Subject: Steering servo for 1/10 scale cars

We supply steering sets to a large maker of radio-controlled cars, and need a digital servo for its 1/10 scale racing kits: 20,000 a year. Our customer reopens the price every year. We can pay 32 euros a piece and will be asked for 3% less each year after that.

The servo must give 13.8 kg cm (1.35 N·m) at stall and turn 60° in 0.09 s, both at 7.4 V. It should hold 0.3 N·m for as long as the driver holds the wheel over. We need at least 80° each way, and it must not wind itself past its range if the control fails. New, the shaft should rock by no more than 0.6° with the motor held.

It drops into the standard bay: an opening of 41 × 20.5 mm and four screws on 48 × 10 mm, through our rubber grommets. These need 4.4 mm holes and hold the flanges 1 mm off the plate. Allow at most 33 mm below the underside of the flanges. The end of the shaft must stand 13 to 15 mm above it, or our steering links run at an angle. Weight limit: 60 g.

Horns have the 25-tooth, 5.9 mm spline and an M3 screw that wants 6 mm of thread. They are 15 to 25 mm long, but a bent linkage can put a pull of 13.8 kg (135 N) sideways on the shaft. It should survive that.

Power comes from the receiver, 4.8 to 8.4 V and never more than 4 A, through a three-pole plug of 2.54 mm pitch, with ordinary servo pulses. The cars run in dust and on wet grass. Clubs repair their own servos, so it must open with a screwdriver.

## Design

**What the motor has to be**

60° in 0.09 s is 667°/s, or 111 rpm. The opening is 20.5 mm wide, so I make the body 20 mm wide. With 1.25 mm walls, 17.5 mm is left inside, and the largest motor that fits upright is 17 mm across. A coreless brushed motor of 17 × 18 mm gives 11.5 mN·m at stall and 21,200 rpm at 7.4 V. Its winding carries no iron, so there is less mass to reverse at each steering move. A brushless motor would last longer, but it needs a third half bridge and rotor sensing, and the price has to fall every year. I stay with brushes and a bridge of four transistors.

A ratio of 185:1 balances both demands. Less 3% for drag, 21,200 / 185 gives 111 rpm. At 64% efficiency, 11.5 mN·m × 185 × 0.64 = 1.36 N·m. Neither figure has any margin for the voltage lost in the lead or the run-up from rest.

The motor draws 3.5 A at stall on 7.4 V. At 8.4 V it would take 4 A, so the controller holds the current to 3.5 A, and after 2 s of stall folds it back to 0.9 A. That still leaves 0.9 / 3.5 × 1.35 = 0.35 N·m, at 1.7 W in the winding.

**Four stages over two pins**

Three stages would save a gear. But with a last stage of 3.3:1, the first two would need 7.5:1 each. That is a 90-tooth wheel against 12 teeth, 27 mm across at module 0.3, and it doesn't fit between the walls. So there are four stages: 12:48, 12:48, 10:35 and 10:33, with modules growing from 0.3 to 0.5 as the torque grows.

Laid in one line with a pin for each gear, the centres add up to 9 + 9 + 9 + 10.75 = 37.75 mm, and the case is only 37.5 mm long inside. I fold the train instead. The first and third gears share a centre pin, and the second stands on an outer pin directly over the motor. Motor and output are then 19.75 mm apart.

The folding leaves small gaps. The first wheel passes 0.26 mm from the post that carries the output. The third wheel passes 0.16 mm from the output shaft's collar. The second wheel becomes a bell over a small plastic tower, which bridges the motor pinion and holds the outer pin.

The materials follow the tooth loads. At stall the third wheel carries about 450 N·mm, or 64 N at its teeth, and the flank pressure is near 1,600 MPa. That calls for hardened steel, so the third wheel and the second and third pinions are case-hardened 16MnCr5. The first pinion is 42CrMo4. The first two wheels and the motor pinion are brass, which turns and hobs quickly.

The output wheel is aluminium 7075. It has some 1,070 mm³, which is 3.0 g in aluminium and 8.4 g in steel. With a 300 mm lead, steel would take the servo past 60 g, and it would need hardening and grinding as well. At the teeth, 1,350 / 8.25 = 164 N gives about 270 MPa at the roots, against a yield of about 500 but a fatigue strength of about 160. The flanks see about 1,070 MPa, and 7075 starts to yield under the surface at about 900. Repeated stalls will therefore bed the teeth in and add play. The brass second wheel does the same, at about 760 MPa against 555. At the lasting torque both pressures are halved. Weight and price led me here, but it stays open: the second wheel must become steel, and the output wheel needs a wider face or a steel rim, within the 60 g. Neither is in the model yet.

The centre pin spans 11.9 mm between the middles of its bushes. The last mesh alone bends it with about 640 MPa on 2.015 mm, so both pins are hardened bearing steel.

**Holding the shaft**

The side pull decides the bearings. If the lower one sat in the deck under the gear, its 10 mm ring would lie in the path of the first wheel. Sunk below that wheel, it would go right through the 2 mm deck, to where the potentiometer's bush stands. I put it inside the output gear, on a hollow post of the deck. The upper one sits in the boss of the roof. Their centres are 8.7 mm apart, and the middle of the spline is 5.15 mm above the upper one.

With 135 N at mid-spline, the upper bearing takes 135 × 13.85 / 8.7 = 215 N. The tooth force, and a pull nearer the shaft's end, can bring that to about 290 N. The 6 × 10 × 3 mm bearing is rated at about 220 N static, and the boss has no room for a larger one. The shaft itself is no concern: its 5.2 mm neck, bored for the M3 thread, sees 55 MPa in torsion and at most 44 MPa in bending from the side pull, against the same yield of 500.

Each bearing is pressed into the case by one ring only, and the gear slides in the other. No fitting force crosses the balls, and the top case lifts off for repair.

The post is hollow so that the potentiometer's shaft can rise through it into an acetal coupler inside the gear. A magnetic sensor wouldn't wear, but a potentiometer is a cheap catalogue part. Crush ribs on the coupler take out the play between gear and sensor.

For travel, the controller stops at 90°. A tab on the output gear meets two lugs of the top case at 95°. At stall the tab presses with 1,350 / 6.07 = 222 N on 1.94 × 1.7 mm, about 67 MPa, against some 130 for glass-filled PBT at room temperature.

**A case that seals and seats**

A case milled from aluminium would carry heat away better, but it costs machine time in every servo. At 20,000 a year, three moulded pieces in PBT-GF30 pay for their moulds. A mould doesn't hold the 0.02 mm that the bearing and pin seats need. Those are moulded with 0.1 mm of stock and finished in one set-up a case, which also keeps their centres true.

Four 2 × 30 mm screws run from the cover through the middle case into the top case. Silicone rings of 0.7 mm cord lie in both seams, inside the screws, so the screw holes need no seals. A 6 × 1 mm O-ring seals the shaft above the upper bearing, squeezed by about 10%. The lead leaves through an elastic strain relief trapped in a notch of the middle case.

The flanges blend into the end walls with a 1.3 mm radius. On a bare plate that radius would ride on the edge of the opening; the grommets lift it clear.

**Putting it together**

The motor's pinion is pressed onto its shaft, and each of the other three into its wheel. That press closes the pinion's bore a little, so it is lapped afterwards to run on the pin. That is a hand step, and it costs money.

Motor, potentiometer and board go in from below. The board is soldered to the motor's terminals, and its sensor wires have a loop that lets it out of the case. From above come the first gear, the pins, the lower bearing, the coupler, the output gear, and the second and third gears. The top case follows with its bearing and seals, then the cover and its four screws. The train can be reached with a screwdriver, but the first gear comes out only after its pressed pin; changing the motor needs a soldering iron.

**Against the brief**

- Torque, 1.35 N·m: 1.36 calculated, with no margin. A 300 mm lead adds 0.03 Ω to the motor's 2.1, which leaves 1.34: just missed. The motor must gain torque before release; to be tested with worn grease.
- Speed, 0.09 s/60°: just reached by calculation once running; to be tested. From rest it is missed, so the motor must gain speed too.
- Holding 0.3 N·m: 0.35 by current; the winding's heat is to be tested.
- Travel of 80°: met, 90°, with stops at 95°. There is no slip clutch, so a blow that spins the motor into a stop can still damage teeth. So can a failed control that runs it there at full speed. This impact must be worked out before release, and the lugs and train made to bear it.
- Play of 0.6°: to be tested, new and after stalls. The teeth give 0.25°, and I estimate that the pins bring it to about 0.45° when new.
- Bay: met. The body is 40 × 20 mm, with 4.4 mm holes on 48 × 10 mm. The strain relief stands out 6.5 mm at the lead end, so that end goes through the opening first, with the servo tilted.
- Depth of 33 mm: met, 29.5 mm with the screw heads.
- Shaft end at 13 to 15 mm: met, 13.7 mm.
- Weight of 60 g: to be checked with the larger bearings and the new wheels. With the present ones the sum is: case and fittings 19, motor 19, gears and bearings 12, electronics with a short lead 4, together 54 g. A lead of 300 mm would add about 3 g, which leaves 3 g for these changes.
- Horn: met, with 25 teeth, 5.9 mm and 6 mm of M3 thread.
- Side pull of 135 N: missed at the upper bearing, 215 to 290 N against about 220. The lower one can reach about 230 N when stall and a pull at the shaft's end add up. With a 15 mm horn the pull is 90 N and the bearing stays just within its rating. Before release, both bearings must give way to larger ones that bear the full 135 N together with stall, in a wider boss and hub. The upper one goes in between the stop lugs, so lugs and tab must move outward, under a roof that slopes less there. None of this is in the model yet: it still has the smaller bearings, with the boss, hub, lugs, tab and roof that go with them.
- Supply and plug: met, 3.5 A at most, with three poles at 2.54 mm. The circuit is planned for 4.8 to 8.4 V and ordinary servo pulses.
- Dust and wet grass: sealed at every opening; to be tested.
- Opening with a screwdriver: met, four screws.
- Price: not costed; the 32 euros, and 3% less each year, must be checked against quotes. The moulded case, brushed motor, potentiometer and catalogue bearings serve it.

design.py (build123d, millimetres) builds the pieces and their assembly, and ends with product, the parts list, where each made piece names the folder of its shop programs. Its other words: bodies: what moves as one, the first standing still; joins: how the copies of a body hold; joints: a tree, each at 0 in the pose drawn; stops: copies that meet at the end of a range; couples: gears, screws, belts and cables; cables: drawn only; order: each copy with the way it comes from, and how far; show: about six seconds of the product at work; stands: false if it is held, hung or bolted down; mounted: what a wall, door or bench holds; yearly: how many are made in a year; spec: the ratings, loads, sizes and flows of such a product; drives: what moves each axis; tools: tool points with their payload. Part 1 of 2:

FILE: design.py
"""Standard-size digital steering servo for RC cars: 13.8 kg cm and 0.09 s/60 deg at 7.4 V."""

import math
from collections import namedtuple

from build123d import *


# Case
LENGTH, WIDTH, HEIGHT = 40, 20, 36.6
CORNER_R = 1
WALL = 1.25
DRAFT, ROOF_DRAFT, COVER_DRAFT = 0.5, 3, 3
CORE_DRAFT, INSIDE_R = 0.75, 0.4
SEAM_CHAMFER, COVER_CHAMFER = 0.2, 0.1
COVER_H, MIDDLE_H = 2.3, 21.7
SCREW_X, SCREW_Y = 17.8, 7.8
SCREW_D, SCREW_L, SCREW_THREAD_L, SCREW_PITCH, SCREW_PLAY = 2, 30, 9, 0.6, 0.1
SCREW_HEAD_D, SCREW_HEAD_H = 3.6, 1.4
SMALL_HEAD_D, SMALL_HEAD_H = 3.2, 1.3
SCREW_BORE, SCREW_WAIST, SCREW_PILOT, SCREW_PILOT_DEPTH = 2.3, 2.1, 1.75, 8.5

# Seams: a lip locates each, and a ring round the lip seals it inside the screws
ROOM_CUT, ROOM_R = 5.3, 2
LIP_PLAY, COVER_PLAY, LIP_W, DECK_LIP_H, COVER_LIP_H = 0.05, 0.1, 1, 2, 0.6
CORD, SEAM_GAP, SEAM_GLAND = 0.7, 0.5, 0.95  # squeezed by 0.2 in a gland that it fills to 81%
LEAD_IN, RUNNING = 0.3, 0.02

# Seats of bearings and pins are moulded with stock and finished in one set-up a case, as a mould doesn't hold their 0.02
SEAT_STOCK = 0.1

# Gear train, 185:1; at 1.35 N m the pinions carry 10.4, 38, 140 and 447 N mm.
# Topped pinions keep a tip land of 0.4 modules; the first mesh, on the motor's moulded seat, has more play than the others.
# With the motor held, teeth and pins let the output rock by 0.45 deg.
BACKLASH, MOTOR_BACKLASH, TOPPING, PRESSURE_ANGLE = 0.012, 0.03, 0.05, 20  # off each tooth
Gear = namedtuple("Gear", "module teeth shift thinned topped", defaults=(BACKLASH, 0))
MOTOR_PINION, FIRST_WHEEL = Gear(0.3, 12, 0.4, MOTOR_BACKLASH), Gear(0.3, 48, -0.4, MOTOR_BACKLASH)
FIRST_PINION, SECOND_WHEEL = Gear(0.3, 12, 0.4), Gear(0.3, 48, -0.4)
SECOND_PINION, THIRD_WHEEL = Gear(0.4, 10, 0.4, topped=TOPPING), Gear(0.4, 35, -0.4)
THIRD_PINION, OUTPUT_WHEEL = Gear(0.5, 10, 0.4, topped=TOPPING), Gear(0.5, 33, -0.4)
OUTPUT_X = 10
CENTRE_X = OUTPUT_X - OUTPUT_WHEEL.module * (OUTPUT_WHEEL.teeth + THIRD_PINION.teeth) / 2
MOTOR_X = CENTRE_X - FIRST_WHEEL.module * (FIRST_WHEEL.teeth + MOTOR_PINION.teeth) / 2
PIN_D, PIN_CHAMFER = 2.015, 0.2
PIN_SEAT_D, ROOF_BUSH_BORE, BORE = 2, 2.02, 2.03  # stock reamers: a pin is pressed in below, its roof bush pushes over it, and the gears run on it
CENTRE_PIN_L, OUTER_PIN_L, PIN_ROOM = 13.5, 9, 0.3  # the pins' ends stay as headed, and keep clear of the roof
PRESS, END_PLAY, GEAR_PLAY, EDGE = 0.02, 0.1, 0.05, 0.1
PINION_PRESS = 0.03  # each pinion's ground seat in its wheel, which carries the torque
MOTOR_PINION_L = 1.7
FIRST_FACE, FIRST_HUB_D, FIRST_HUB_L, FIRST_SEAT_D, FIRST_PINION_L = 1, 6, 1.2, 3, 2.3
SECOND_FACE, BELL_D, BELL_BORE, BELL_H, BELL_WEB = 1.8, 9.2, 7.2, 5.15, 2
SECOND_SEAT_D, SECOND_PINION_L = 3.2, 3.5
THIRD_FACE, THIRD_SEAT_D, THIRD_PINION_L = 1.8, 4, 4.8
BUSH_D, DECK_BUSH_L, ROOF_BUSH_L, BUSH_PROUD, BUSH_MOUTH, BUSH_BOSS_D = 3.6, 1.6, 1.7, 0.2, 0.15, 5.8

# Output gear, from the underside of its hub
BEARING_BORE, BEARING_D, BEARING_W = 6, 10, 3  # MR106ZZ
INNER_RING_D, SHIELD_D, RELIEF_D, RELIEF = 7.2, 8.9, 8.6, 0.2
# Each bearing is pressed into the case by the ring that sits there, and the gear slides in both: no fitting force crosses the balls
BEARING_SLIP, OUTPUT_FLOAT = 0.008, 0.1
JOURNAL_D, BEARING_SEAT_D = BEARING_BORE - BEARING_SLIP, BEARING_D + BEARING_SLIP  # g6 and H7
POST_D, ROOF_SEAT_D, BUSH_SEAT_D = BEARING_BORE + PRESS, BEARING_D - PRESS, BUSH_D - PRESS
HUB_D, HUB_L, OUTPUT_FACE = 12, 2, 4.4
COLLAR_D, COLLAR_TOP = 6.7, 8.6
OUTPUT_L = 17.1
SPLINE_TEETH, SPLINE_D, SPLINE_PITCH_D = 25, 5.9, 5.7  # Futaba 25T horn spline: V gaps of 90 deg, as wide as the teeth on the pitch circle
SPLINE_ROOT_D = SPLINE_PITCH_D * (math.cos(math.pi / 2 / SPLINE_TEETH) - math.sin(math.pi / 2 / SPLINE_TEETH))
SPLINE_L, SPLINE_CHAMFER, NECK_CHAMFER = 3.5, 0.5, 0.2
RUN_OUT_D, RUN_OUT_L = 5.2, 0.5  # neck behind the spline
HORN_THREAD, HORN_PITCH, HORN_THREAD_L, HORN_HOLE_L, DRILL_POINT = 3, 0.5, 6, 7.5, 118  # M3 horn screw
POCKET_L, POCKET_W, POCKET_R, POCKET_X, POCKET_TOP = 6.3, 5.2, 1.6, 0.45, 5.6  # off centre, so that the coupler goes in one way only
COUPLER_H, COUPLER_SLIDE, KEY_PLAY = 2, 0.15, 0.3
GATE_ROOM = 0.5  # between the pocket and the coupler's thick end, which bears the gate mark
COUPLER_L, COUPLER_X = POCKET_L - COUPLER_SLIDE - GATE_ROOM, POCKET_X + (COUPLER_SLIDE - GATE_ROOM) / 2
CRUSH, RIB_PLAY, CRUSH_R, KEY_RIB_PITCH, FLAT_RIB_PITCH, KEY_RIB_H = 0.05, 0.05, 0.4, 2.4, 1.8, 1  # ribs that take the lash out of the coupler
STOP_W, STOP_R, STOP_H, STOP_ROOT_R = 3, 7.2, 2, 2.1  # tab on the wheel
TRAVEL, OVERTRAVEL = 90, 5  # the controller's limit, and from there to the lugs: full speed is braked in 4.5 deg
STOP_ANGLE = TRAVEL + OVERTRAVEL
SHAFT_CORD, GLAND_D, GLAND_H, SHAFT_HOLE_D = 1, 7.78, 1.2, 6.2

# Heights above the deck, which is level with the upper seam
FIRST_Z = BUSH_PROUD + GEAR_PLAY
THIRD_Z = FIRST_Z + FIRST_HUB_L + FIRST_PINION_L + GEAR_PLAY
TRAIN_TOP = THIRD_Z + THIRD_PINION_L + THIRD_FACE
SECOND_Z = TRAIN_TOP - SECOND_PINION_L - BELL_H
DECK_BUSH_Z = BUSH_PROUD - DECK_BUSH_L
ROOF_BUSH_Z = TRAIN_TOP + GEAR_PLAY
ROOF_BUSH_TOP = ROOF_BUSH_Z + ROOF_BUSH_L
OUTPUT_Z = 1.9
OUTPUT_TOP = OUTPUT_Z + HUB_L + OUTPUT_FACE
UPPER_BEARING_Z = OUTPUT_Z + COLLAR_TOP + OUTPUT_FLOAT
UPPER_BEARING_TOP = UPPER_BEARING_Z + BEARING_W
COUPLER_Z = OUTPUT_Z + POCKET_TOP - KEY_PLAY - COUPLER_H
TOWER_TOP = SECOND_Z + BELL_H - BELL_WEB - GEAR_PLAY
OUTER_PIN_Z = ROOF_BUSH_TOP - PIN_ROOM - OUTER_PIN_L

# Top case, from its rim
ROOF = HEIGHT - COVER_H - MIDDLE_H
SHOULDER, LONG_SLOPE_X, SHORT_SLOPE_X, ROOF_BLEND, ROOF_EDGE_R = 10.1, -3.2, 15.9, 3, 0.6
PANEL_TOP, PANEL_FOOT, PANEL_END_X, PANEL_R, PANEL_SLANT = 13, 10, -14.1, 7.3, 30
PANEL_CORNER_R = 2
BOSS_FOOT_D, BOSS_RIM_D, BOSS_RIM, BOSS_STEP_D, BOSS_TOP_D, BOSS_TOP = 13.9, 10.9, 14.9, 9.6, 9, 15.2
PIN_PAD_D, PIN_PAD_H = 2.8, 0.4
PANEL_NOTCH_W = 1.1
PANEL_NOTCH_Y = 4.5
FLANGE_SPAN, FLANGE_Z, FLANGE_T, FLANGE_CORNER_R, FLANGE_ROOT_R = 54.5, 5.3, 2.3, 0.8, 1.3
FLANGE_W = 17.6
WAIST = 7.3  # the parting line, just under the flanges' upper face
MOUNT_X, MOUNT_Y, MOUNT_D, MOUNT_SLOT = 48, 10, 4.4, 2.6  # standard servo bay, 48 x 10
RIB_SPAN, RIB_H, RIB_SLANT, RIB_END_R = 49.8, 1, 8, 0.3
RIB_W = 1.5
ROOF_WALL, SEAT_RING_D = 1.2, 12.4
WHEEL_ROOM_R = 8.9
LUG_FROM, LUG_W, LUG_CLEAR, LUG_CORE_D, LUG_CORE_AT = 5.1, 2, 0.3, 1.8, (8.1, 4)

# Middle case
DECK_T = 2
TOWER_D, TOWER_FLAT, TOWER_H, TOWER_BORE, TOWER_BORE_H, TOWER_NOSE_D = 6.6, 1.3, 3.3, 4.9, 2, 3.6
POST_BORE, POST_FLAT = 3.4, 2.2
PARTITION_BORE, PARTITION_T, PARTITION_FROM = 17.3, 1.5, 3.2
LEDGE_W, LEDGE_L = 1.5, 2.2
EAR_PAD_D, EAR_PAD_H, EAR_PILOT, EAR_PILOT_DEPTH = 3.8, 3.4, 1.4, 4.7

# Bottom cover
FLOOR_T = 1.2
NOTCH_R, NOTCH_INSET, NOTCH_H, NOTCH_SLANT, NOTCH_FLARE, COVER_EDGE_R = 4.7, 0.5, 1.2, 10, 0.5, 0.3
PAD_L, PAD_W, PAD_T, PAD_R = 31, 14, 1, 4  # presses on the board's transistors and holds it against its ribs

# Coreless motor, from its front face
MOTOR_D, MOTOR_L, MOTOR_BOSS_D, MOTOR_BOSS_H = 17, 18, 6, 0.7
MOTOR_SHAFT_D = 2
MOTOR_PCD, MOTOR_SCREW_D, MOTOR_SCREW_L, MOTOR_SCREW_PITCH, MOTOR_TAP_L = 10, 1.6, 4, 0.35, 2.5
MOTOR_CAN, MOTOR_FRONT, MOTOR_CAP, MAGNET_D, MAGNET_L, WINDING_T, AIR_GAP = 0.8, 2.8, 2, 13, 10.8, 0.8, 0.2
TERMINAL_D, TERMINAL_L, TERMINAL_Y = 0.9, 1.5, 5

# Potentiometer, from its mounting face
POT_L, POT_W, POT_H, POT_BUSH_D, POT_BUSH_H = 11, 9, 4.5, 4.4, 4.5
EAR_Y, EAR_W, EAR_T, EAR_SCREW_D, EAR_SCREW_L = 6.6, 3.4, 0.8, 1.7, 5
POT_SHAFT_D, POT_FLAT = 3, 0.7  # one flat, 0.7 from the axis
POT_TAG_X, POT_TAG_PITCH, POT_TAG_L, POT_TAG_W, POT_TAG_T = 4, 2.5, 1.6, 1, 0.4
POT_Z = -DECK_T - EAR_PAD_H

# Board, in the case's x and y
BOARD_FROM, BOARD_L, BOARD_W, BOARD_T, BOARD_CUT = -18.5, 35.5, 17, 0.8, 5.1
BOARD_PLAY, WIRE_WAY_L, WIRE_WAY_W = 0.15, 1.5, 5.2
TERMINAL_HOLE, LEAD_HOLE, SENSOR_HOLE = 1.1, 1, 0.7
MOTOR_PADS = [(MOTOR_X, TERMINAL_Y), (MOTOR_X, -TERMINAL_Y)]
LEAD_PADS = [(12.5, k * 2.2) for k in (-1, 0, 1)]
SENSOR_PADS = [(9.4 + k * 1.8, 5.8) for k in range(3)]

# Strain relief, from the case's end wall on the axis of the lead
LEAD_H, WIRE_D = 4, 1.2
SENSOR_WIRE_D, LOOP_X, LOOP_Y, LOOP_Z = 0.7, 2.5, 4, 9.2
RELIEF_COLLAR_L, RELIEF_COLLAR_H, RELIEF_L, SLEEVE_ROOT_H, SLEEVE_TIP_H, RELIEF_R = 1.6, 3.9, 6.5, 3, 2.4, 0.5
COLLAR_GROOVE_X, COLLAR_GROOVE = 0.5, 0.15
RELIEF_COLLAR_W, SLEEVE_ROOT_W, SLEEVE_R = 6.8, 5.8, 0.8
NECK_W, NECK_H, SQUEEZE, RIBBON_WEB = 5.2, 3, 0.15, 0.5
KEEPER_L, KEEPER_W, KEEPER_H = 1.5, 8, 3.9

# Plug: Futaba J, three poles at 2.54
PLUG_L, PLUG_W, PLUG_H, POLE_PITCH, PLUG_TAB_L, PLUG_TAB_W, PLUG_TAB_H = 14, 7.9, 2.6, 2.54, 7, 1.1, 0.8
CONTACT_L, CONTACT_W, CONTACT_FROM, POST_W = 10, 1.7, 3, 0.7
PLUG_BEVEL, WINDOW_W, WINDOW_L = 0.4, 1.3, 2.5
PLUG_X, PLUG_Y = 52, 22
LEAD_DROOP = [(31, 3.6, -0.23), (38, 2.1, -0.16)]  # x, z and slope of the red wire

# Heights above the floor, on which the screw heads stand
BASE = SCREW_HEAD_H - NOTCH_H
LOWER_SEAM = BASE + COVER_H
DECK = LOWER_SEAM + MIDDLE_H
BOARD_Z = LOWER_SEAM + COVER_LIP_H + BOARD_PLAY
BOARD_TOP = BOARD_Z + BOARD_T
LEAD_Z = BASE + LEAD_H
SPLINE_TOP = DECK + OUTPUT_Z + OUTPUT_L

SCREW_PLACES = [(i * SCREW_X, j * SCREW_Y) for i in (-1, 1) for j in (-1, 1)]
UP = (Align.CENTER, Align.CENTER, Align.MIN)
DOWN = (Align.CENTER, Align.CENTER, Align.MAX)


def level(z):
    return Plane.XY.offset(z)


def tan(degrees):
    return math.tan(math.radians(degrees))


def tip_d(gear):
    return gear.module * (gear.teeth + 2 + 2 * gear.shift) - 2 * gear.topped


def root_d(gear):
    return gear.module * (gear.teeth - 2.5 + 2 * gear.shift)


def half_section(*corners):
    """A half section (radius, height) to revolve about Z."""
    with BuildSketch(Plane.XZ) as section:
        Polygon(*corners, align=None)
    return section.sketch


def teeth(gear):
    """Involute teeth with round roots, the first on +X."""
    angle = math.radians(PRESSURE_ANGLE)
    base = gear.module * gear.teeth / 2 * math.cos(angle)
    root, tip = root_d(gear) / 2, tip_d(gear) / 2
    start, pitch = max(base, root + 0.45 * gear.module), 2 * math.pi / gear.teeth
    at_base = (math.pi / 2 + 2 * gear.shift * math.tan(angle) - gear.thinned / gear.module) / gear.teeth + math.tan(angle) - angle

    def polar(r, turn):
        return (r * math.cos(turn), r * math.sin(turn))

    def flank(r, tooth, side):
        roll = math.acos(min(base / r, 1))
        return polar(r, tooth * pitch + side * (at_base - math.tan(roll) + roll))

    radii = [start + (tip - start) * share for share in (0, 0.15, 0.4, 0.7, 1)]
    with BuildSketch() as outline:
        with BuildLine():
            edges = []
            for k in range(gear.teeth):
                for side in (-1, 1):
                    edges.append(Edge.make_spline([Vector(flank(r, k, side)) for r in radii]))
                edges.append(Edge.make_three_point_arc(flank(tip, k, -1), polar(tip, k * pitch), flank(tip, k, 1)))
                edges.append(Edge.make_three_point_arc(flank(start, k, 1), polar(root, (k + 0.5) * pitch), flank(start, k + 1, -1)))
            add(edges)
        make_face()
    return outline.sketch


def room_outline(z, grow=0):
    """The inside of the case at its seams: the corners are cut off for the screws."""
    with BuildSketch(level(z)) as outline:
        Rectangle(LENGTH - 2 * (WALL - grow), WIDTH - 2 * (WALL - grow))
        chamfer(outline.vertices(), ROOM_CUT + grow * (2 - math.sqrt(2)))
        fillet(outline.vertices(), ROOM_R + grow)
    return outline.sketch


def roof_outline(drop=0):
    """The top case from the side: a long slope over the motor and a short one over the lead."""
    end = LENGTH / 2 + 1
    long_fall = (ROOF - SHOULDER) / (LENGTH / 2 + LONG_SLOPE_X)
    short_fall = (ROOF - SHOULDER) / (LENGTH / 2 - SHORT_SLOPE_X)
    with BuildSketch(Plane.XZ) as outline:
        Polygon((-end, -1), (end, -1), (end, SHOULDER - short_fall - drop), (SHORT_SLOPE_X, ROOF - drop),
                (LONG_SLOPE_X, ROOF - drop), (-end, SHOULDER - long_fall - drop), align=None)
        fillet(outline.vertices().group_by(Axis.Y)[-1], ROOF_BLEND)
    return outline.sketch


def panel_outline(z, inset=0):
    """The raised panel over the gears, round about the output."""
    grow = (PANEL_TOP - z) * tan(PANEL_SLANT) - inset
    half, end = PANEL_R + grow, PANEL_END_X - grow
    with BuildSketch(level(z)) as outline:
        with BuildLine():
            Polyline((OUTPUT_X, half), (end, half), (end, -half), (OUTPUT_X, -half))
            ThreePointArc((OUTPUT_X, -half), (OUTPUT_X + half, 0), (OUTPUT_X, half))
        make_face()
        fillet(outline.vertices().group_by(Axis.X)[0], PANEL_CORNER_R + grow)
    return outline.sketch


def roof_rim(body):
    """The edges where roof and walls meet."""
    high = [e for e in body.edges() if e.bounding_box().min.Z > WAIST + 1]
    return [e for e in high if abs(e.center().Y) > 1 or abs(e.center().X) > LENGTH / 2 - 2 * WALL]


def gear_room():
    # The hollow of the top case
    foot = PANEL_FOOT - 1
    with BuildPart() as room:
        extrude(room_outline(0), PANEL_TOP, taper=DRAFT)
        extrude(roof_outline(ROOF_WALL), WIDTH, both=True, mode=Mode.INTERSECT)
        fillet(roof_rim(room), INSIDE_R)
        extrude(panel_outline(foot, ROOF_WALL / math.cos(math.radians(PANEL_SLANT))), PANEL_TOP - ROOF_WALL - foot, taper=PANEL_SLANT)
        with Locations((OUTPUT_X, 0)):
            Cone(WHEEL_ROOM_R, WHEEL_ROOM_R - OUTPUT_TOP * tan(DRAFT), OUTPUT_TOP + LUG_CLEAR, align=UP)
    return room.part


def lug_outline(z):
    """Two lugs that meet the stop tab face to face; each runs back at 45 deg into the side wall, and is cored."""
    face, back, far = STOP_W / 2, STOP_W / 2 + LUG_W, WIDTH / 2
    with BuildSketch(level(z)) as outline:
        with Locations(Location((OUTPUT_X, 0), STOP_ANGLE)):
            Polygon((LUG_FROM, face), (far + 1, face), (far + 1, back + far + 1 - LUG_FROM), (LUG_FROM, back), align=None)
            with Locations(LUG_CORE_AT):
                Circle(LUG_CORE_D / 2, mode=Mode.SUBTRACT)
        mirror(about=Plane.XZ)
        Rectangle(LENGTH, WIDTH - 1.5 * WALL, mode=Mode.INTERSECT)
    return outline.sketch


def make_top_case(stock=0):
    room, ceiling = gear_room(), PANEL_TOP - ROOF_WALL / 2
    with BuildPart() as case:
        # Body, widest at the flanges
        with BuildSketch(level(WAIST)) as waist:
            RectangleRounded(LENGTH, WIDTH, CORNER_R)
        extrude(amount=PANEL_TOP - WAIST, taper=ROOF_DRAFT)
        extrude(waist.sketch, WAIST, dir=(0, 0, -1), taper=DRAFT)
        extrude(roof_outline(), WIDTH, both=True, mode=Mode.INTERSECT)
        fillet(roof_rim(case), ROOF_EDGE_R)
        chamfer(case.edges().group_by(Axis.Z)[0], SEAM_CHAMFER)

        # Mounting flanges with their blends, ribs and slotted holes
        with BuildSketch(level(FLANGE_Z)):
            RectangleRounded(FLANGE_SPAN, FLANGE_W, FLANGE_CORNER_R)
        extrude(amount=FLANGE_T)
        fillet([e for e in case.edges().filter_by(Axis.Y) if abs(e.length - FLANGE_W) < 1e-3 and abs(e.center().X) < LENGTH / 2 + 0.1], FLANGE_ROOT_R)
        with BuildSketch(level(FLANGE_Z + FLANGE_T)):
            Rectangle(RIB_SPAN, RIB_W)
        extrude(amount=RIB_H, taper=RIB_SLANT)
        fillet([e for e in case.edges().filter_by(Axis.Y) if e.length < RIB_W - EDGE and abs(e.center().X) > MOUNT_X / 2], RIB_END_R)
        with BuildSketch(level(FLANGE_Z)):
            with GridLocations(MOUNT_X, MOUNT_Y, 2, 2):
                Circle(MOUNT_D / 2)
            with GridLocations(FLANGE_SPAN, MOUNT_Y, 2, 2):
                Rectangle(FLANGE_SPAN - MOUNT_X, MOUNT_SLOT)
        extrude(amount=FLANGE_T, mode=Mode.SUBTRACT)

        # Raised panel, notched on both sides of the pad over the centre pin, and the bearing boss
        extrude(panel_outline(PANEL_FOOT), PANEL_TOP - PANEL_FOOT, taper=PANEL_SLANT)
        with BuildSketch(level(ROOF)):
            with Locations((CENTRE_X, 0)), GridLocations(0, WIDTH / 2 + PANEL_NOTCH_Y, 1, 2):
                Rectangle(PANEL_NOTCH_W, WIDTH / 2 - PANEL_NOTCH_Y)
        extrude(amount=PIN_PAD_H + EDGE, taper=-45, mode=Mode.SUBTRACT)
        with Locations((OUTPUT_X, 0, PANEL_TOP)):
            Cone(BOSS_FOOT_D / 2, BOSS_RIM_D / 2, BOSS_RIM - PANEL_TOP, align=UP)
        with Locations((OUTPUT_X, 0, BOSS_RIM)):
            Cone(BOSS_STEP_D / 2, BOSS_TOP_D / 2, BOSS_TOP - BOSS_RIM, align=UP)
        with Locations((CENTRE_X, 0, PANEL_TOP)):
            Cylinder(PIN_PAD_D / 2, PIN_PAD_H, align=UP)

        # Gear room, and the rebate that squeezes the seam ring against the deck's lip, with its lead-in
        add(room, mode=Mode.SUBTRACT)
        extrude(room_outline(0, SEAM_GAP - LIP_PLAY), SEAM_GLAND, mode=Mode.SUBTRACT)
        loft([room_outline(0, CORD - LIP_PLAY), room_outline(CORD - SEAM_GAP, SEAM_GAP - LIP_PLAY)], mode=Mode.SUBTRACT)

        # End stops
        lug_top = ROOF - ROOF_WALL / 3
        extrude(lug_outline(lug_top), lug_top - OUTPUT_TOP - LUG_CLEAR, dir=(0, 0, -1), taper=DRAFT)

        # Bearing seat
        seat_r, gland_r = ROOF_SEAT_D / 2, GLAND_D / 2
        with Locations((OUTPUT_X, 0, UPPER_BEARING_Z)):
            Cylinder(SEAT_RING_D / 2, ceiling - UPPER_BEARING_Z, align=UP)
            Cylinder(seat_r - stock, BEARING_W, align=UP, mode=Mode.SUBTRACT)
            Cone(seat_r + LEAD_IN, seat_r - stock, LEAD_IN + stock, align=UP, mode=Mode.SUBTRACT)

        # Relief over the inner ring, and the gland: the bearing shuts the shaft ring in under the lip
        with Locations((OUTPUT_X, 0, UPPER_BEARING_TOP)):
            Cylinder(RELIEF_D / 2, END_PLAY, align=UP, mode=Mode.SUBTRACT)
            Cylinder(gland_r - stock, GLAND_H, align=UP, mode=Mode.SUBTRACT)
            Cylinder(SHAFT_HOLE_D / 2, BOSS_TOP, align=UP, mode=Mode.SUBTRACT)
            with Locations((0, 0, END_PLAY)):
                Cone(gland_r + LEAD_IN / 2, gland_r - stock, LEAD_IN / 2 + stock, align=UP, mode=Mode.SUBTRACT)

        # Seats for the pin bushes; the centre pin has its end room under the pad
        seat_r = BUSH_SEAT_D / 2
        with Locations((CENTRE_X, 0, UPPER_BEARING_Z), (MOTOR_X, 0, UPPER_BEARING_Z)):
            Cylinder(BUSH_BOSS_D / 2, ceiling - UPPER_BEARING_Z, align=UP)
            Cylinder(seat_r - stock, ROOF_BUSH_TOP - UPPER_BEARING_Z, align=UP, mode=Mode.SUBTRACT)
            Cone(seat_r + BUSH_MOUTH, seat_r - stock, BUSH_MOUTH + stock, align=UP, mode=Mode.SUBTRACT)
        with Locations((CENTRE_X, 0, ROOF_BUSH_TOP)):
            Cylinder(BORE / 2 + EDGE, DECK_BUSH_Z + CENTRE_PIN_L + PIN_ROOM - ROOF_BUSH_TOP, align=UP, mode=Mode.SUBTRACT)

        # Pilot holes for the case screws
        with Locations(*SCREW_PLACES):
            Cone(SCREW_PILOT / 2, SCREW_PILOT / 2 - SCREW_PILOT_DEPTH * tan(CORE_DRAFT), SCREW_PILOT_DEPTH, align=UP, mode=Mode.SUBTRACT)
            Cone(SCREW_WAIST / 2, SCREW_PILOT / 2 - EDGE, SCREW_PITCH, align=UP, mode=Mode.SUBTRACT)
    return case.part


def make_middle_case(stock=0):
    under, board_top = MIDDLE_H - DECK_T, BOARD_TOP - LOWER_SEAM
    with BuildPart() as case:
        with BuildSketch():
            RectangleRounded(LENGTH, WIDTH, CORNER_R)
        extrude(amount=MIDDLE_H, taper=DRAFT)
        chamfer(case.edges().group_by(Axis.Z)[-1], SEAM_CHAMFER)

        # Room under the deck, and the lip on it
        extrude(room_outline(0), under, taper=DRAFT, mode=Mode.SUBTRACT)
        fillet(case.edges().filter_by_position(Axis.Z, under - EDGE, under + EDGE), INSIDE_R)
        extrude(room_outline(MIDDLE_H, -LIP_PLAY), DECK_LIP_H)
        chamfer(case.edges().group_by(Axis.Z)[-1], LEAD_IN)
        extrude(room_outline(MIDDLE_H, -LIP_PLAY - LIP_W), DECK_LIP_H, mode=Mode.SUBTRACT)

        # Curved wall round the motor and two corner ribs: their ends hold the board down
        with BuildSketch(level(under)):
            with Locations((MOTOR_X, 0)):
                Circle(PARTITION_BORE / 2 + PARTITION_T)
                Circle(PARTITION_BORE / 2, mode=Mode.SUBTRACT)
            with Locations((MOTOR_X + PARTITION_FROM, 0)):
                Rectangle(LENGTH, 2 * WIDTH, align=(Align.MAX, Align.CENTER), mode=Mode.SUBTRACT)
            for side in (-1, 1):
                with Locations((LENGTH / 2 - WALL - ROOM_CUT / 2, side * (WIDTH / 2 - WALL - ROOM_CUT / 2))):
                    Rectangle(LEDGE_L, LEDGE_W, rotation=45 * side)
        extrude(amount=under - board_top, dir=(0, 0, -1), taper=CORE_DRAFT)

        # Pads for the potentiometer's ears, tied to the walls
        with BuildSketch(level(under)):
            with Locations((OUTPUT_X, 0)):
                with GridLocations(0, 2 * EAR_Y, 1, 2):
                    Circle(EAR_PAD_D / 2)
                with GridLocations(0, EAR_Y + WIDTH / 2 - WALL, 1, 2):
                    Rectangle(EAR_PAD_D, WIDTH / 2 - WALL - EAR_Y)
        extrude(amount=EAR_PAD_H, dir=(0, 0, -1), taper=CORE_DRAFT)
        with Locations((OUTPUT_X, 0, under - EAR_PAD_H)), GridLocations(0, 2 * EAR_Y, 1, 2):
            Cylinder(EAR_PILOT / 2, EAR_PILOT_DEPTH, align=UP, mode=Mode.SUBTRACT)

        # Hollow post for the lower bearing; its shoulder is cut back for the first wheel
        post_h = OUTPUT_Z + BEARING_W - END_PLAY
        with BuildSketch(level(MIDDLE_H)):
            with Locations((OUTPUT_X, 0)):
                Circle(INNER_RING_D / 2)
            with Locations((OUTPUT_X - POST_FLAT, 0)):
                Rectangle(WIDTH, WIDTH, align=(Align.MAX, Align.CENTER), mode=Mode.SUBTRACT)
        extrude(amount=OUTPUT_Z)
        with Locations((OUTPUT_X, 0, MIDDLE_H)):
            Cylinder(POST_D / 2 + SEAT_STOCK, OUTPUT_Z, align=UP)
            Cylinder(POST_D / 2 + stock, post_h, align=UP)
        chamfer(case.edges().group_by(Axis.Z)[-1], LEAD_IN + stock)
        with Locations((OUTPUT_X, 0, under)):
            Cone(POST_BORE / 2 + (DECK_T + post_h) * tan(CORE_DRAFT), POST_BORE / 2, DECK_T + post_h, align=UP, mode=Mode.SUBTRACT)
            Cylinder(POT_BUSH_D / 2 + LIP_PLAY, POT_BUSH_H - EAR_PAD_H + LEAD_IN, align=UP, mode=Mode.SUBTRACT)
            Cone(POT_BUSH_D / 2 + LIP_PLAY + LEAD_IN, POT_BUSH_D / 2 + LIP_PLAY, LEAD_IN, align=UP, mode=Mode.SUBTRACT)

        # Tower over the motor pinion, open toward the first wheel; it carries the outer pin
        with BuildSketch(level(MIDDLE_H)):
            with Locations((MOTOR_X, 0)):
                Circle(TOWER_D / 2)
            with Locations((MOTOR_X + TOWER_FLAT, 0)):
                Rectangle(WIDTH, WIDTH, align=(Align.MIN, Align.CENTER), mode=Mode.SUBTRACT)
        extrude(amount=TOWER_H, taper=DRAFT)
        with Locations((MOTOR_X, 0, MIDDLE_H)):
            Cone(TOWER_NOSE_D / 2 + TOWER_TOP * tan(CORE_DRAFT), TOWER_NOSE_D / 2, TOWER_TOP, align=UP)
        with Locations((MOTOR_X, 0, MIDDLE_H + TOWER_TOP)):
            Cylinder(PIN_SEAT_D / 2 - stock, TOWER_TOP - OUTER_PIN_Z, align=DOWN, mode=Mode.SUBTRACT)
            Cone(PIN_SEAT_D / 2 - stock, PIN_SEAT_D / 2 + EDGE, EDGE + stock, align=DOWN, mode=Mode.SUBTRACT)

        # Motor seat and screw holes
        with Locations((MOTOR_X, 0, under)):
            Cone(TOWER_BORE / 2 + LIP_PLAY, TOWER_BORE / 2, DECK_T + TOWER_BORE_H, align=UP, mode=Mode.SUBTRACT)
            Cylinder(MOTOR_BOSS_D / 2 + LIP_PLAY, MOTOR_BOSS_H + END_PLAY, align=UP, mode=Mode.SUBTRACT)
            with GridLocations(0, MOTOR_PCD, 1, 2):
                Cylinder(MOTOR_SCREW_D / 2 + SCREW_PLAY, DECK_T, align=UP, mode=Mode.SUBTRACT)

        # Seat for the centre bush
        seat_r = BUSH_SEAT_D / 2
        with Locations((CENTRE_X, 0, MIDDLE_H)):
            Cylinder(seat_r - stock, -DECK_BUSH_Z, align=DOWN, mode=Mode.SUBTRACT)
            Cone(seat_r - stock, seat_r + BUSH_MOUTH, BUSH_MOUTH + stock, align=DOWN, mode=Mode.SUBTRACT)

        # Screw bores, cored from both ends
        with Locations((0, 0, MIDDLE_H / 2)), Locations(*SCREW_PLACES):
            Cone(SCREW_WAIST / 2, SCREW_BORE / 2, MIDDLE_H / 2, align=UP, mode=Mode.SUBTRACT)
            Cone(SCREW_BORE / 2, SCREW_WAIST / 2, MIDDLE_H / 2, align=DOWN, mode=Mode.SUBTRACT)

        # Notch for the strain relief
        with BuildSketch():
            with Locations((LENGTH / 2, 0)):
                Rectangle(4 * WALL, NECK_W)
        extrude(amount=NECK_H, taper=CORE_DRAFT, mode=Mode.SUBTRACT)
    return case.part


def make_bottom_cover():
    with BuildPart() as cover:
        with BuildSketch(level(COVER_H)):
            RectangleRounded(LENGTH, WIDTH, CORNER_R)
        extrude(amount=COVER_H, dir=(0, 0, -1), taper=COVER_DRAFT)
        chamfer(cover.edges().group_by(Axis.Z)[-1], COVER_CHAMFER)
        fillet(cover.edges().group_by(Axis.Z)[0], COVER_EDGE_R)

        # Flared corner recesses for the screw heads
        with GridLocations(LENGTH - 2 * NOTCH_INSET, WIDTH - 2 * NOTCH_INSET, 2, 2):
            Cone(NOTCH_R, NOTCH_R - NOTCH_H * tan(NOTCH_SLANT), NOTCH_H, align=UP, mode=Mode.SUBTRACT)
            Cone(NOTCH_R + NOTCH_FLARE, NOTCH_R - NOTCH_FLARE, 2 * NOTCH_FLARE, align=UP, mode=Mode.SUBTRACT)
        with Locations(*SCREW_PLACES):
            Cylinder(SCREW_D / 2 + SCREW_PLAY, COVER_H, align=UP, mode=Mode.SUBTRACT)

        # Groove that holds the seam ring, the lip that locates the cover, and the tray inside it
        extrude(room_outline(COVER_H - SEAM_GAP, SEAM_GLAND - COVER_PLAY), SEAM_GAP, mode=Mode.SUBTRACT)
        extrude(room_outline(COVER_H - SEAM_GAP, -COVER_PLAY), SEAM_GAP + COVER_LIP_H)
        chamfer(cover.edges().group_by(Axis.Z)[-1], LEAD_IN / 2)
        top = COVER_H + COVER_LIP_H
        extrude(room_outline(top, -COVER_PLAY - LIP_W), top - FLOOR_T, dir=(0, 0, -1), taper=COVER_DRAFT, mode=Mode.SUBTRACT)
        fillet(cover.faces().filter_by(Plane.XY).filter_by_position(Axis.Z, FLOOR_T - EDGE, FLOOR_T + EDGE).edges(), INSIDE_R)
    return cover.part


def lead_passage(x):
    """Three bores that squeeze the wires of the ribbon."""
    with BuildSketch(Plane.YZ.offset(x)) as passage:
        with GridLocations(WIRE_D, 0, 3, 1):
            Circle((WIRE_D - SQUEEZE) / 2)
        Rectangle(2 * WIRE_D, RIBBON_WEB)
    return passage.sketch


def make_strain_relief():
    seam = COVER_H - LEAD_H
    with BuildPart() as relief:
        with BuildSketch(Plane.YZ):
            RectangleRounded(RELIEF_COLLAR_W, RELIEF_COLLAR_H, RELIEF_R)
        extrude(amount=RELIEF_COLLAR_L)
        fillet(relief.edges().group_by(Axis.X)[-1], RELIEF_R - EDGE)
        with BuildSketch(Plane.YZ.offset(COLLAR_GROOVE_X)):
            Rectangle(2 * RELIEF_COLLAR_W, 2 * RELIEF_COLLAR_H)
            RectangleRounded(RELIEF_COLLAR_W - 2 * COLLAR_GROOVE, RELIEF_COLLAR_H - 2 * COLLAR_GROOVE, RELIEF_R - COLLAR_GROOVE, mode=Mode.SUBTRACT)
        extrude(amount=COLLAR_GROOVE, both=True, mode=Mode.SUBTRACT)
        with BuildSketch(Plane.YZ.offset(RELIEF_COLLAR_L)):
            RectangleRounded(SLEEVE_ROOT_W, SLEEVE_ROOT_H, SLEEVE_R)
        extrude(amount=RELIEF_L - RELIEF_COLLAR_L, taper=math.degrees(math.atan((SLEEVE_ROOT_H - SLEEVE_TIP_H) / 2 / (RELIEF_L - RELIEF_COLLAR_L))))
        fillet(relief.edges().group_by(Axis.X)[-1], LEAD_IN)

        # Neck that the notch squeezes onto the cover and its ring, and the keeper, which fills the end of the room
        with Locations((0, 0, seam)):
            Box(WALL, NECK_W + 2 * SQUEEZE, NECK_H + SQUEEZE, align=(Align.MAX, Align.CENTER, Align.MIN))
        with BuildSketch(level(seam + COVER_LIP_H)):
            with Locations((-LENGTH / 2, 0)):
                add(room_outline(0))
            with Locations((-WALL - KEEPER_L, 0)):
                Rectangle(2 * KEEPER_L, KEEPER_W, align=(Align.MIN, Align.CENTER), mode=Mode.INTERSECT)
        extrude(amount=KEEPER_H)

        extrude(lead_passage(0), RELIEF_L, both=True, mode=Mode.SUBTRACT)
    return relief.part


def pocket_outline(z, grow=0):
    with BuildSketch(level(z)) as outline:
        with Locations((POCKET_X, 0)):
            RectangleRounded(POCKET_L + 2 * grow, POCKET_W + 2 * grow, POCKET_R + grow)
    return outline.sketch


def make_output_gear():
    wheel_top, spline_foot = HUB_L + OUTPUT_FACE, OUTPUT_L - SPLINE_L
    journal_top, wheel = spline_foot - RUN_OUT_L, teeth(OUTPUT_WHEEL)
    with BuildPart() as gear:
        # Hub, collar, the journal that the shaft ring also seals on, neck and spline
        revolve(half_section(
            (0, 0), (HUB_D / 2 - LEAD_IN, 0), (HUB_D / 2, LEAD_IN), (HUB_D / 2, wheel_top), (COLLAR_D / 2, wheel_top), (COLLAR_D / 2, COLLAR_TOP),
            (JOURNAL_D / 2, COLLAR_TOP), (JOURNAL_D / 2, journal_top - NECK_CHAMFER), (JOURNAL_D / 2 - NECK_CHAMFER, journal_top),
            (RUN_OUT_D / 2, journal_top), (RUN_OUT_D / 2, spline_foot), (SPLINE_D / 2 - NECK_CHAMFER, spline_foot), (SPLINE_D / 2, spline_foot + NECK_CHAMFER),
            (SPLINE_D / 2, OUTPUT_L - SPLINE_CHAMFER), (SPLINE_D / 2 - SPLINE_CHAMFER, OUTPUT_L), (0, OUTPUT_L)), Axis.Z)
        with BuildSketch(level(spline_foot)):
            with PolarLocations(SPLINE_ROOT_D / 2, SPLINE_TEETH):
                Polygon((0, 0), (LEAD_IN, -LEAD_IN), (LEAD_IN, LEAD_IN), align=None)
        extrude(amount=SPLINE_L, mode=Mode.SUBTRACT)
        with BuildSketch(level(HUB_L)):
            add(wheel)
        extrude(amount=OUTPUT_FACE)

        # Stop tab, of a piece with wheel and collar
        with BuildSketch(level(wheel_top)) as tab:
            Rectangle(2 * STOP_R, STOP_W, align=(Align.MIN, Align.CENTER))
            Circle(STOP_R, mode=Mode.INTERSECT)
            Circle(COLLAR_D / 2)
            fillet(tab.vertices().filter_by_position(Axis.X, 0, COLLAR_D / 2 - EDGE), STOP_ROOT_R)
        extrude(amount=STOP_H)

        # Seat of the lower bearing, its relief and the coupler's pocket
        Cylinder(BEARING_SEAT_D / 2, BEARING_W, align=UP, mode=Mode.SUBTRACT)
        Cone(BEARING_SEAT_D / 2 + LEAD_IN, BEARING_SEAT_D / 2, LEAD_IN, align=UP, mode=Mode.SUBTRACT)
        Cylinder(RELIEF_D / 2, BEARING_W + RELIEF, align=UP, mode=Mode.SUBTRACT)
        extrude(pocket_outline(0), POCKET_TOP, mode=Mode.SUBTRACT)
        loft([pocket_outline(BEARING_W + RELIEF, NECK_CHAMFER), pocket_outline(BEARING_W + RELIEF + NECK_CHAMFER)], mode=Mode.SUBTRACT)

        # Tapped hole for the horn screw
        core_r = (HORN_THREAD - HORN_PITCH) / 2
        with Locations((0, 0, OUTPUT_L)):
            Cylinder(HORN_THREAD / 2, HORN_THREAD_L, align=DOWN, mode=Mode.SUBTRACT)
            Cylinder(core_r, HORN_HOLE_L, align=DOWN, mode=Mode.SUBTRACT)
            Cone(HORN_THREAD / 2, HORN_THREAD / 2 + EDGE, EDGE, align=DOWN, mode=Mode.SUBTRACT)
        with Locations((0, 0, OUTPUT_L - HORN_HOLE_L)):
            Cone(0, core_r, core_r / tan(DRILL_POINT / 2), align=DOWN, mode=Mode.SUBTRACT)
    return gear.part


def pinion(gear, length, seat_d, seat_l):
    # Teeth above a plain seat that is pressed into the wheel
    outline, seat_r = teeth(gear), (seat_d + PINION_PRESS) / 2
    with BuildPart() as part:
        revolve(half_section((0, 0), (seat_r - EDGE, 0), (seat_r, EDGE), (seat_r, seat_l), (0, seat_l)), Axis.Z)
        with BuildSketch(level(seat_l)):
            add(outline)
        extrude(amount=length)
        Hole(BORE / 2)
    return part.part


def make_first_pinion():
    return pinion(FIRST_PINION, FIRST_PINION_L, FIRST_SEAT_D, FIRST_HUB_L)


def make_second_pinion():
    return pinion(SECOND_PINION, SECOND_PINION_L, SECOND_SEAT_D, BELL_WEB)


def make_third_pinion():
    return pinion(THIRD_PINION, THIRD_PINION_L, THIRD_SEAT_D, THIRD_FACE)


def make_motor_pinion():
    outline, bore_r = teeth(MOTOR_PINION), MOTOR_SHAFT_D / 2
    with BuildPart() as part:
        extrude(outline, MOTOR_PINION_L, dir=(0, 0, 1))
        Hole(bore_r)
        Cone(bore_r + EDGE, bore_r, EDGE, align=UP, mode=Mode.SUBTRACT)
    return part.part


def make_first_wheel():
    outline = teeth(FIRST_WHEEL)
    with BuildPart() as wheel:
        Cylinder(FIRST_HUB_D / 2, FIRST_HUB_L, align=UP)
        with BuildSketch(level(FIRST_HUB_L - FIRST_FACE)):
            add(outline)
        extrude(amount=FIRST_FACE)
        with Locations((0, 0, FIRST_HUB_L)):
            CounterSinkHole(FIRST_SEAT_D / 2, FIRST_SEAT_D / 2 + EDGE, counter_sink_angle=90)
    return wheel.part


def make_second_wheel():
    # A bell that stands over the tower
    outline = teeth(SECOND_WHEEL)
    with BuildPart() as wheel:
        extrude(outline, SECOND_FACE, dir=(0, 0, 1))
        Cylinder(BELL_D / 2, BELL_H, align=UP)
        chamfer(wheel.edges().group_by(Axis.Z)[-1], 2 * LEAD_IN)
        Cylinder(BELL_BORE / 2, BELL_H - BELL_WEB, align=UP, mode=Mode.SUBTRACT)
        with Locations((0, 0, BELL_H)):
            CounterSinkHole(SECOND_SEAT_D / 2, SECOND_SEAT_D / 2 + EDGE, counter_sink_angle=90)
    return wheel.part


def make_third_wheel():
    outline = teeth(THIRD_WHEEL)
    with BuildPart() as wheel:
        extrude(outline, THIRD_FACE, dir=(0, 0, 1))
        with Locations((0, 0, THIRD_FACE)):
            CounterSinkHole(THIRD_SEAT_D / 2, THIRD_SEAT_D / 2 + EDGE, counter_sink_angle=90)
    return wheel.part


def pin(length):
    with BuildPart() as part:
        Cylinder(PIN_D / 2, length, align=UP)
        chamfer(part.edges().filter_by(GeomType.CIRCLE), PIN_CHAMFER)
    return part.part


def make_centre_pin():
    return pin(CENTRE_PIN_L)


def make_outer_pin():
    return pin(OUTER_PIN_L)


def bush(bore, length):
    # Knurled outside to grip in the plastic; its top face takes the gear's thrust
    with BuildPart() as part:
        Cylinder(BUSH_D / 2, length, align=UP)
        chamfer(part.edges().filter_by(GeomType.CIRCLE), EDGE)
        with Locations((0, 0, length)):
            CounterSinkHole(bore / 2, bore / 2 + BUSH_MOUTH, counter_sink_angle=90)
    return part.part


def make_deck_bush():
    return bush(PIN_SEAT_D, DECK_BUSH_L)


def make_pin_bush():
    return bush(ROOF_BUSH_BORE, ROOF_BUSH_L)


def key_outline(z, grow=0):
    with BuildSketch(level(z)) as outline:
        SlotCenterToCenter(2 * COUPLER_SLIDE, POT_SHAFT_D + 2 * (RIB_PLAY + grow), rotation=90)
        with Locations((POT_FLAT + RIB_PLAY + grow, 0)):
            Rectangle(POT_SHAFT_D, 2 * POT_SHAFT_D, align=(Align.MIN, Align.CENTER), mode=Mode.SUBTRACT)
    return outline.sketch


def make_coupler():
    # Slides along X in the output gear and along Y on the potentiometer's flat, and fits each one way round only
    with BuildPart() as coupler:
        with BuildSketch():
            with Locations((COUPLER_X, 0)):
                RectangleRounded(COUPLER_L, POCKET_W - 2 * RIB_PLAY, POCKET_R)
        extrude(amount=COUPLER_H)
        chamfer(coupler.edges().group_by(Axis.Z)[-1], LEAD_IN)

        # D hole with its lead-in
        extrude(key_outline(0), COUPLER_H, mode=Mode.SUBTRACT)
        loft([key_outline(0, LEAD_IN), key_outline(LEAD_IN)], mode=Mode.SUBTRACT)

        # Short ribs, which bear only at the end of the way in
        with Locations((COUPLER_X, 0)), GridLocations(KEY_RIB_PITCH, POCKET_W + 2 * (CRUSH - CRUSH_R), 2, 2):
            Cylinder(CRUSH_R, KEY_RIB_H, align=UP)
        with Locations((CRUSH - CRUSH_R - POT_SHAFT_D / 2, 0, COUPLER_H)):
            Cylinder(CRUSH_R, KEY_RIB_H, align=DOWN)
        with Locations((POT_FLAT + CRUSH_R - CRUSH, 0, COUPLER_H)), GridLocations(0, FLAT_RIB_PITCH, 1, 2):
            Cylinder(CRUSH_R, KEY_RIB_H, align=DOWN)
    return coupler.part


def make_board():
    with BuildPart() as board:
        with BuildSketch():
            with BuildLine():
                Polyline(*board_corners(), close=True)
            make_face()
            for places, diameter in ((MOTOR_PADS, TERMINAL_HOLE), (LEAD_PADS, LEAD_HOLE), (SENSOR_PADS, SENSOR_HOLE)):
                with Locations(*places):
                    Circle(diameter / 2, mode=Mode.SUBTRACT)
        extrude(amount=BOARD_T)
    return board.part


def board_corners():
    # Cut off at the screw posts, and notched where the lead drops to the strain relief
    half, end = BOARD_W / 2, BOARD_FROM + BOARD_L
    shoulder = -BOARD_FROM - BOARD_CUT
    near = [(BOARD_FROM, BOARD_CUT - half), (-shoulder, -half), (shoulder, -half), (end, end - shoulder - half),
            (end, -WIRE_WAY_W / 2), (end - WIRE_WAY_L, -WIRE_WAY_W / 2)]
    return near + [(x, -y) for x, y in reversed(near)]


def make_insulating_pad():
    with BuildPart() as pad:
        with BuildSketch():
            RectangleRounded(PAD_L, PAD_W, PAD_R)
        extrude(amount=PAD_T)
    return pad.part


def make_seam_ring():
    # A thin O-ring as it lies round the lip
    path = room_outline(0, (CORD + SEAM_GAP) / 4 - LIP_PLAY).wire()
    with BuildPart() as ring:
        with BuildSketch(Plane(path @ 0, z_dir=path % 0)):
            Circle(CORD / 2)
        sweep(path=path)
    return ring.part


def make_shaft_ring():
    with BuildPart() as ring:
        Torus((BEARING_BORE + SHAFT_CORD) / 2, SHAFT_CORD / 2)
    return ring.part


def make_bearing_inner_ring():
    with BuildPart() as ring:
        Cylinder(INNER_RING_D / 2, BEARING_W, align=UP)
        Hole(BEARING_BORE / 2)
        chamfer(ring.edges().filter_by(GeomType.CIRCLE).sort_by(SortBy.RADIUS)[:2], EDGE)
    return ring.part


def make_bearing_outer_ring():
    # One solid for the outer ring, the balls and the two sunk shields
    with BuildPart() as ring:
        Cylinder(BEARING_D / 2, BEARING_W, align=UP)
        chamfer(ring.edges().filter_by(GeomType.CIRCLE), EDGE)
        with Locations((0, 0, 0), (0, 0, BEARING_W)):
            Cylinder(SHIELD_D / 2, 2 * RELIEF, mode=Mode.SUBTRACT)
        Hole(INNER_RING_D / 2 + RUNNING)
    return ring.part

def make_motor_stator():
    # Steel can, magnet on its bearing tube, and the end cap with brushes and terminals
    can_r, bore_r = MOTOR_D / 2 - MOTOR_CAN, MOTOR_SHAFT_D / 2 + RUNNING
    magnet_end, cap = -MOTOR_FRONT - MAGNET_L, MOTOR_CAP - MOTOR_L
    with BuildPart() as stator:
        revolve(half_section(
            (bore_r, MOTOR_BOSS_H), (MOTOR_BOSS_D / 2 - LEAD_IN, MOTOR_BOSS_H), (MOTOR_BOSS_D / 2, MOTOR_BOSS_H - LEAD_IN), (MOTOR_BOSS_D / 2, 0),
            (MOTOR_D / 2 - 2 * LEAD_IN, 0), (MOTOR_D / 2, -2 * LEAD_IN), (MOTOR_D / 2, -MOTOR_L), (0, -MOTOR_L), (0, cap), (can_r, cap),
            (can_r, -MOTOR_FRONT), (MAGNET_D / 2, -MOTOR_FRONT), (MAGNET_D / 2, magnet_end), (bore_r, magnet_end)), Axis.Z)
        with GridLocations(0, MOTOR_PCD, 1, 2):
            Cylinder(MOTOR_SCREW_D / 2, MOTOR_TAP_L, align=DOWN, mode=Mode.SUBTRACT)
        with Locations((0, 0, -MOTOR_L)), GridLocations(0, 2 * TERMINAL_Y, 1, 2):
            Cylinder(TERMINAL_D / 2, TERMINAL_L, align=DOWN)
    return stator.part


def make_motor_rotor():
    # Shaft with a knurled end for the pinion, commutator and the ironless cup winding
    shaft_r, tip, cup_r = MOTOR_SHAFT_D / 2, DECK_T + MOTOR_PINION_L, MAGNET_D / 2 + AIR_GAP
    disc, rim, end = -MOTOR_FRONT - MAGNET_L - AIR_GAP, -MOTOR_FRONT - 2 * AIR_GAP, MOTOR_CAP - MOTOR_L + AIR_GAP
    with BuildPart() as rotor:
        revolve(half_section(
            (0, tip), (shaft_r - EDGE, tip), (shaft_r + PRESS / 2, tip - EDGE), (shaft_r + PRESS / 2, DECK_T), (shaft_r, DECK_T),
            (shaft_r, disc), (cup_r, disc), (cup_r, rim), (cup_r + WINDING_T, rim),
            (cup_r + WINDING_T, disc - WINDING_T), (1.5 * shaft_r, disc - WINDING_T), (1.5 * shaft_r, end), (0, end)), Axis.Z)
    return rotor.part


def make_sensor_body():
    # Potentiometer with two ears, a pilot bush and three tags
    with BuildPart() as body:
        with BuildSketch():
            RectangleRounded(POT_L, POT_W, CORNER_R)
        extrude(amount=-POT_H)
        with BuildSketch():
            SlotCenterToCenter(2 * EAR_Y, EAR_W, rotation=90)
            with GridLocations(0, 2 * EAR_Y, 1, 2):
                Circle(EAR_SCREW_D / 2 + SCREW_PLAY, mode=Mode.SUBTRACT)
        extrude(amount=-EAR_T)
        Cylinder(POT_BUSH_D / 2, POT_BUSH_H, align=UP)
        chamfer(body.edges().group_by(Axis.Z)[-1], LEAD_IN)
        with Locations((0, 0, -POT_H / 2)):
            Cylinder(POT_SHAFT_D / 2 + RUNNING, POT_H + POT_BUSH_H, align=UP, mode=Mode.SUBTRACT)
        with Locations((POT_TAG_X, 0, -POT_H)), GridLocations(0, POT_TAG_PITCH, 1, 3):
            Box(POT_TAG_T, POT_TAG_W, POT_TAG_L, align=DOWN)
    return body.part


def make_sensor_shaft():
    # The coupler rests on the shoulder of its flat, which faces +X at mid track
    key_foot, foot = COUPLER_Z - POT_Z, END_PLAY - POT_H / 2
    with BuildPart() as shaft:
        with Locations((0, 0, foot)):
            Cylinder(POT_SHAFT_D / 2, key_foot + COUPLER_H - foot, align=UP)
        with Locations((POT_FLAT, 0, key_foot)):
            Box(POT_SHAFT_D, 2 * POT_SHAFT_D, COUPLER_H, align=(Align.MIN, Align.CENTER, Align.MIN), mode=Mode.SUBTRACT)
        chamfer(shaft.edges().group_by(Axis.Z)[-1], LEAD_IN)
    return shaft.part


def pan_screw(d, length, head_d, head_h, point):
    """Pan head with a cross recess."""
    with BuildPart() as screw:
        Cylinder(head_d / 2, head_h, align=UP)
        fillet(screw.edges().group_by(Axis.Z)[-1], 0.6 * head_h)
        with BuildSketch(Plane.XZ) as wing:
            Polygon((-0.3 * head_d, head_h), (-0.1 * head_d, 0.25 * head_h), (0.1 * head_d, 0.25 * head_h), (0.3 * head_d, head_h), align=None)
        extrude(amount=d / 8, both=True, mode=Mode.SUBTRACT)
        extrude(wing.sketch.rotate(Axis.Z, 90), d / 8, both=True, mode=Mode.SUBTRACT)
        Cylinder(d / 2, length - point, align=DOWN)
        with Locations((0, 0, point - length)):
            Cone(0.3 * d, d / 2, point, align=DOWN)
    return screw.part


def make_case_screw():
    return pan_screw(SCREW_D, SCREW_L, SCREW_HEAD_D, SCREW_HEAD_H, SCREW_PITCH)


def make_motor_screw():
    return pan_screw(MOTOR_SCREW_D, MOTOR_SCREW_L, SMALL_HEAD_D, SMALL_HEAD_H, MOTOR_SCREW_PITCH / 2)


def make_sensor_screw():
    return pan_screw(EAR_SCREW_D, EAR_SCREW_L, SMALL_HEAD_D, SMALL_HEAD_H, 0.8 * EAR_SCREW_D)


def make_plug_housing():
    # Along +Y from the end that the wires enter; the tab keys it in the receiver
    along = (Align.CENTER, Align.MIN, Align.CENTER)
    with BuildPart() as plug:
        Box(PLUG_W, PLUG_L, PLUG_H, align=along)
        chamfer(plug.edges().filter_by(Axis.Y).group_by(Axis.Z)[0], PLUG_BEVEL)
        with Locations((-PLUG_W / 2, PLUG_L, PLUG_H / 2)):
            Box(PLUG_TAB_W, PLUG_TAB_L, PLUG_TAB_H, align=(Align.MAX, Align.MAX, Align.MAX))
        with GridLocations(POLE_PITCH, 0, 3, 1):
            Box(CONTACT_W, CONTACT_FROM + CONTACT_L, CONTACT_W, align=along, mode=Mode.SUBTRACT)
            Box(POST_W + LEAD_IN, PLUG_L, POST_W + LEAD_IN, align=along, mode=Mode.SUBTRACT)
        with Locations((0, PLUG_L / 2, PLUG_H / 2)), GridLocations(POLE_PITCH, 0, 3, 1):
            Box(WINDOW_W, WINDOW_L, PLUG_H / 2, align=DOWN, mode=Mode.SUBTRACT)
    return plug.part


def make_plug_contact():
    # Crimp socket for a 0.64 square post
    with BuildPart() as contact:
        Box(CONTACT_W, CONTACT_L, CONTACT_W, align=(Align.CENTER, Align.MIN, Align.CENTER))
        with Locations((0, CONTACT_L, 0)):
            Box(POST_W, 0.6 * CONTACT_L, POST_W, align=(Align.CENTER, Align.MAX, Align.CENTER), mode=Mode.SUBTRACT)
    return contact.part


def on_deck(x, z, turn=0, y=0):
    return Location((x, y, DECK + z), (0, 0, turn))


def hung(x, z, turn=0, y=0):
    """Upside down, with its origin z above the deck."""
    return on_deck(x, z, turn, y) * Rotation(180, 0, 0)


def half_tooth(gear):
    return 180 / gear.teeth


if __name__ == "__main__":
    pin_bush, seam_ring, contact = make_pin_bush(), make_seam_ring(), make_plug_contact()
    inner_ring, outer_ring = make_bearing_inner_ring(), make_bearing_outer_ring()
    case_screw, motor_screw, sensor_screw = make_case_screw(), make_motor_screw(), make_sensor_screw()
    assembly = Compound(children=[
        Location((0, 0, LOWER_SEAM)) * make_middle_case(),  # Middle case-1
        on_deck(0, 0) * make_top_case(),  # Top case-1
        Location((0, 0, BASE)) * make_bottom_cover(),  # Bottom cover-1
        *[Location((x, y, SCREW_HEAD_H), (180, 0, 0)) * case_screw for x, y in SCREW_PLACES],  # Case screw
        *[Location((0, 0, z)) * seam_ring for z in (DECK + SEAM_GLAND / 2, LOWER_SEAM - SEAM_GAP / 2)],  # Seam ring
        on_deck(OUTPUT_X, UPPER_BEARING_TOP + GLAND_H - SHAFT_CORD / 2) * make_shaft_ring(),  # Shaft ring-1
        Location((LENGTH / 2, 0, LEAD_Z)) * make_strain_relief(),  # Strain relief-1
        on_deck(OUTPUT_X, OUTPUT_Z) * make_output_gear(),  # Output gear-1
        on_deck(OUTPUT_X, COUPLER_Z) * make_coupler(),  # Coupler-1
        *[on_deck(OUTPUT_X, z) * inner_ring for z in (OUTPUT_Z, UPPER_BEARING_Z)],  # Bearing inner ring
        *[on_deck(OUTPUT_X, z) * outer_ring for z in (OUTPUT_Z, UPPER_BEARING_Z)],  # Bearing outer ring
        hung(CENTRE_X, TRAIN_TOP) * make_third_pinion(),  # Third pinion-1
        hung(CENTRE_X, TRAIN_TOP) * make_third_wheel(),  # Third wheel-1
        on_deck(MOTOR_X, SECOND_Z + BELL_H - BELL_WEB) * make_second_pinion(),  # Second pinion-1
        on_deck(MOTOR_X, SECOND_Z, half_tooth(SECOND_WHEEL)) * make_second_wheel(),  # Second wheel-1
        on_deck(CENTRE_X, FIRST_Z) * make_first_pinion(),  # First pinion-1
        on_deck(CENTRE_X, FIRST_Z, half_tooth(FIRST_WHEEL)) * make_first_wheel(),  # First wheel-1
        on_deck(MOTOR_X, 0) * make_motor_pinion(),  # Motor pinion-1
        on_deck(CENTRE_X, DECK_BUSH_Z) * make_centre_pin(),  # Centre pin-1
        on_deck(MOTOR_X, OUTER_PIN_Z) * make_outer_pin(),  # Outer pin-1
        on_deck(CENTRE_X, DECK_BUSH_Z) * make_deck_bush(),  # Deck bush-1
        *[hung(x, ROOF_BUSH_TOP) * pin_bush for x in (CENTRE_X, MOTOR_X)],  # Pin bush
        on_deck(MOTOR_X, -DECK_T) * make_motor_stator(),  # Motor stator-1
        on_deck(MOTOR_X, -DECK_T) * make_motor_rotor(),  # Motor rotor-1
        *[on_deck(MOTOR_X, 0, y=side * MOTOR_PCD / 2) * motor_screw for side in (-1, 1)],  # Motor screw
        on_deck(OUTPUT_X, POT_Z) * make_sensor_body(),  # Potentiometer body-1
        on_deck(OUTPUT_X, POT_Z) * make_sensor_shaft(),  # Potentiometer shaft-1
        *[hung(OUTPUT_X, POT_Z - EAR_T, y=side * EAR_Y) * sensor_screw for side in (-1, 1)],  # Potentiometer screw
        Location((0, 0, BOARD_Z)) * make_board(),  # Control board-1
        Location((0, 0, BASE + FLOOR_T)) * make_insulating_pad(),  # Insulating pad-1
        Location((PLUG_X, PLUG_Y, PLUG_H / 2)) * make_plug_housing(),  # Plug housing-1
        *[Location((PLUG_X - k * POLE_PITCH, PLUG_Y + CONTACT_FROM, PLUG_H / 2)) * contact for k in (-1, 0, 1)],  # Plug contact
    ])
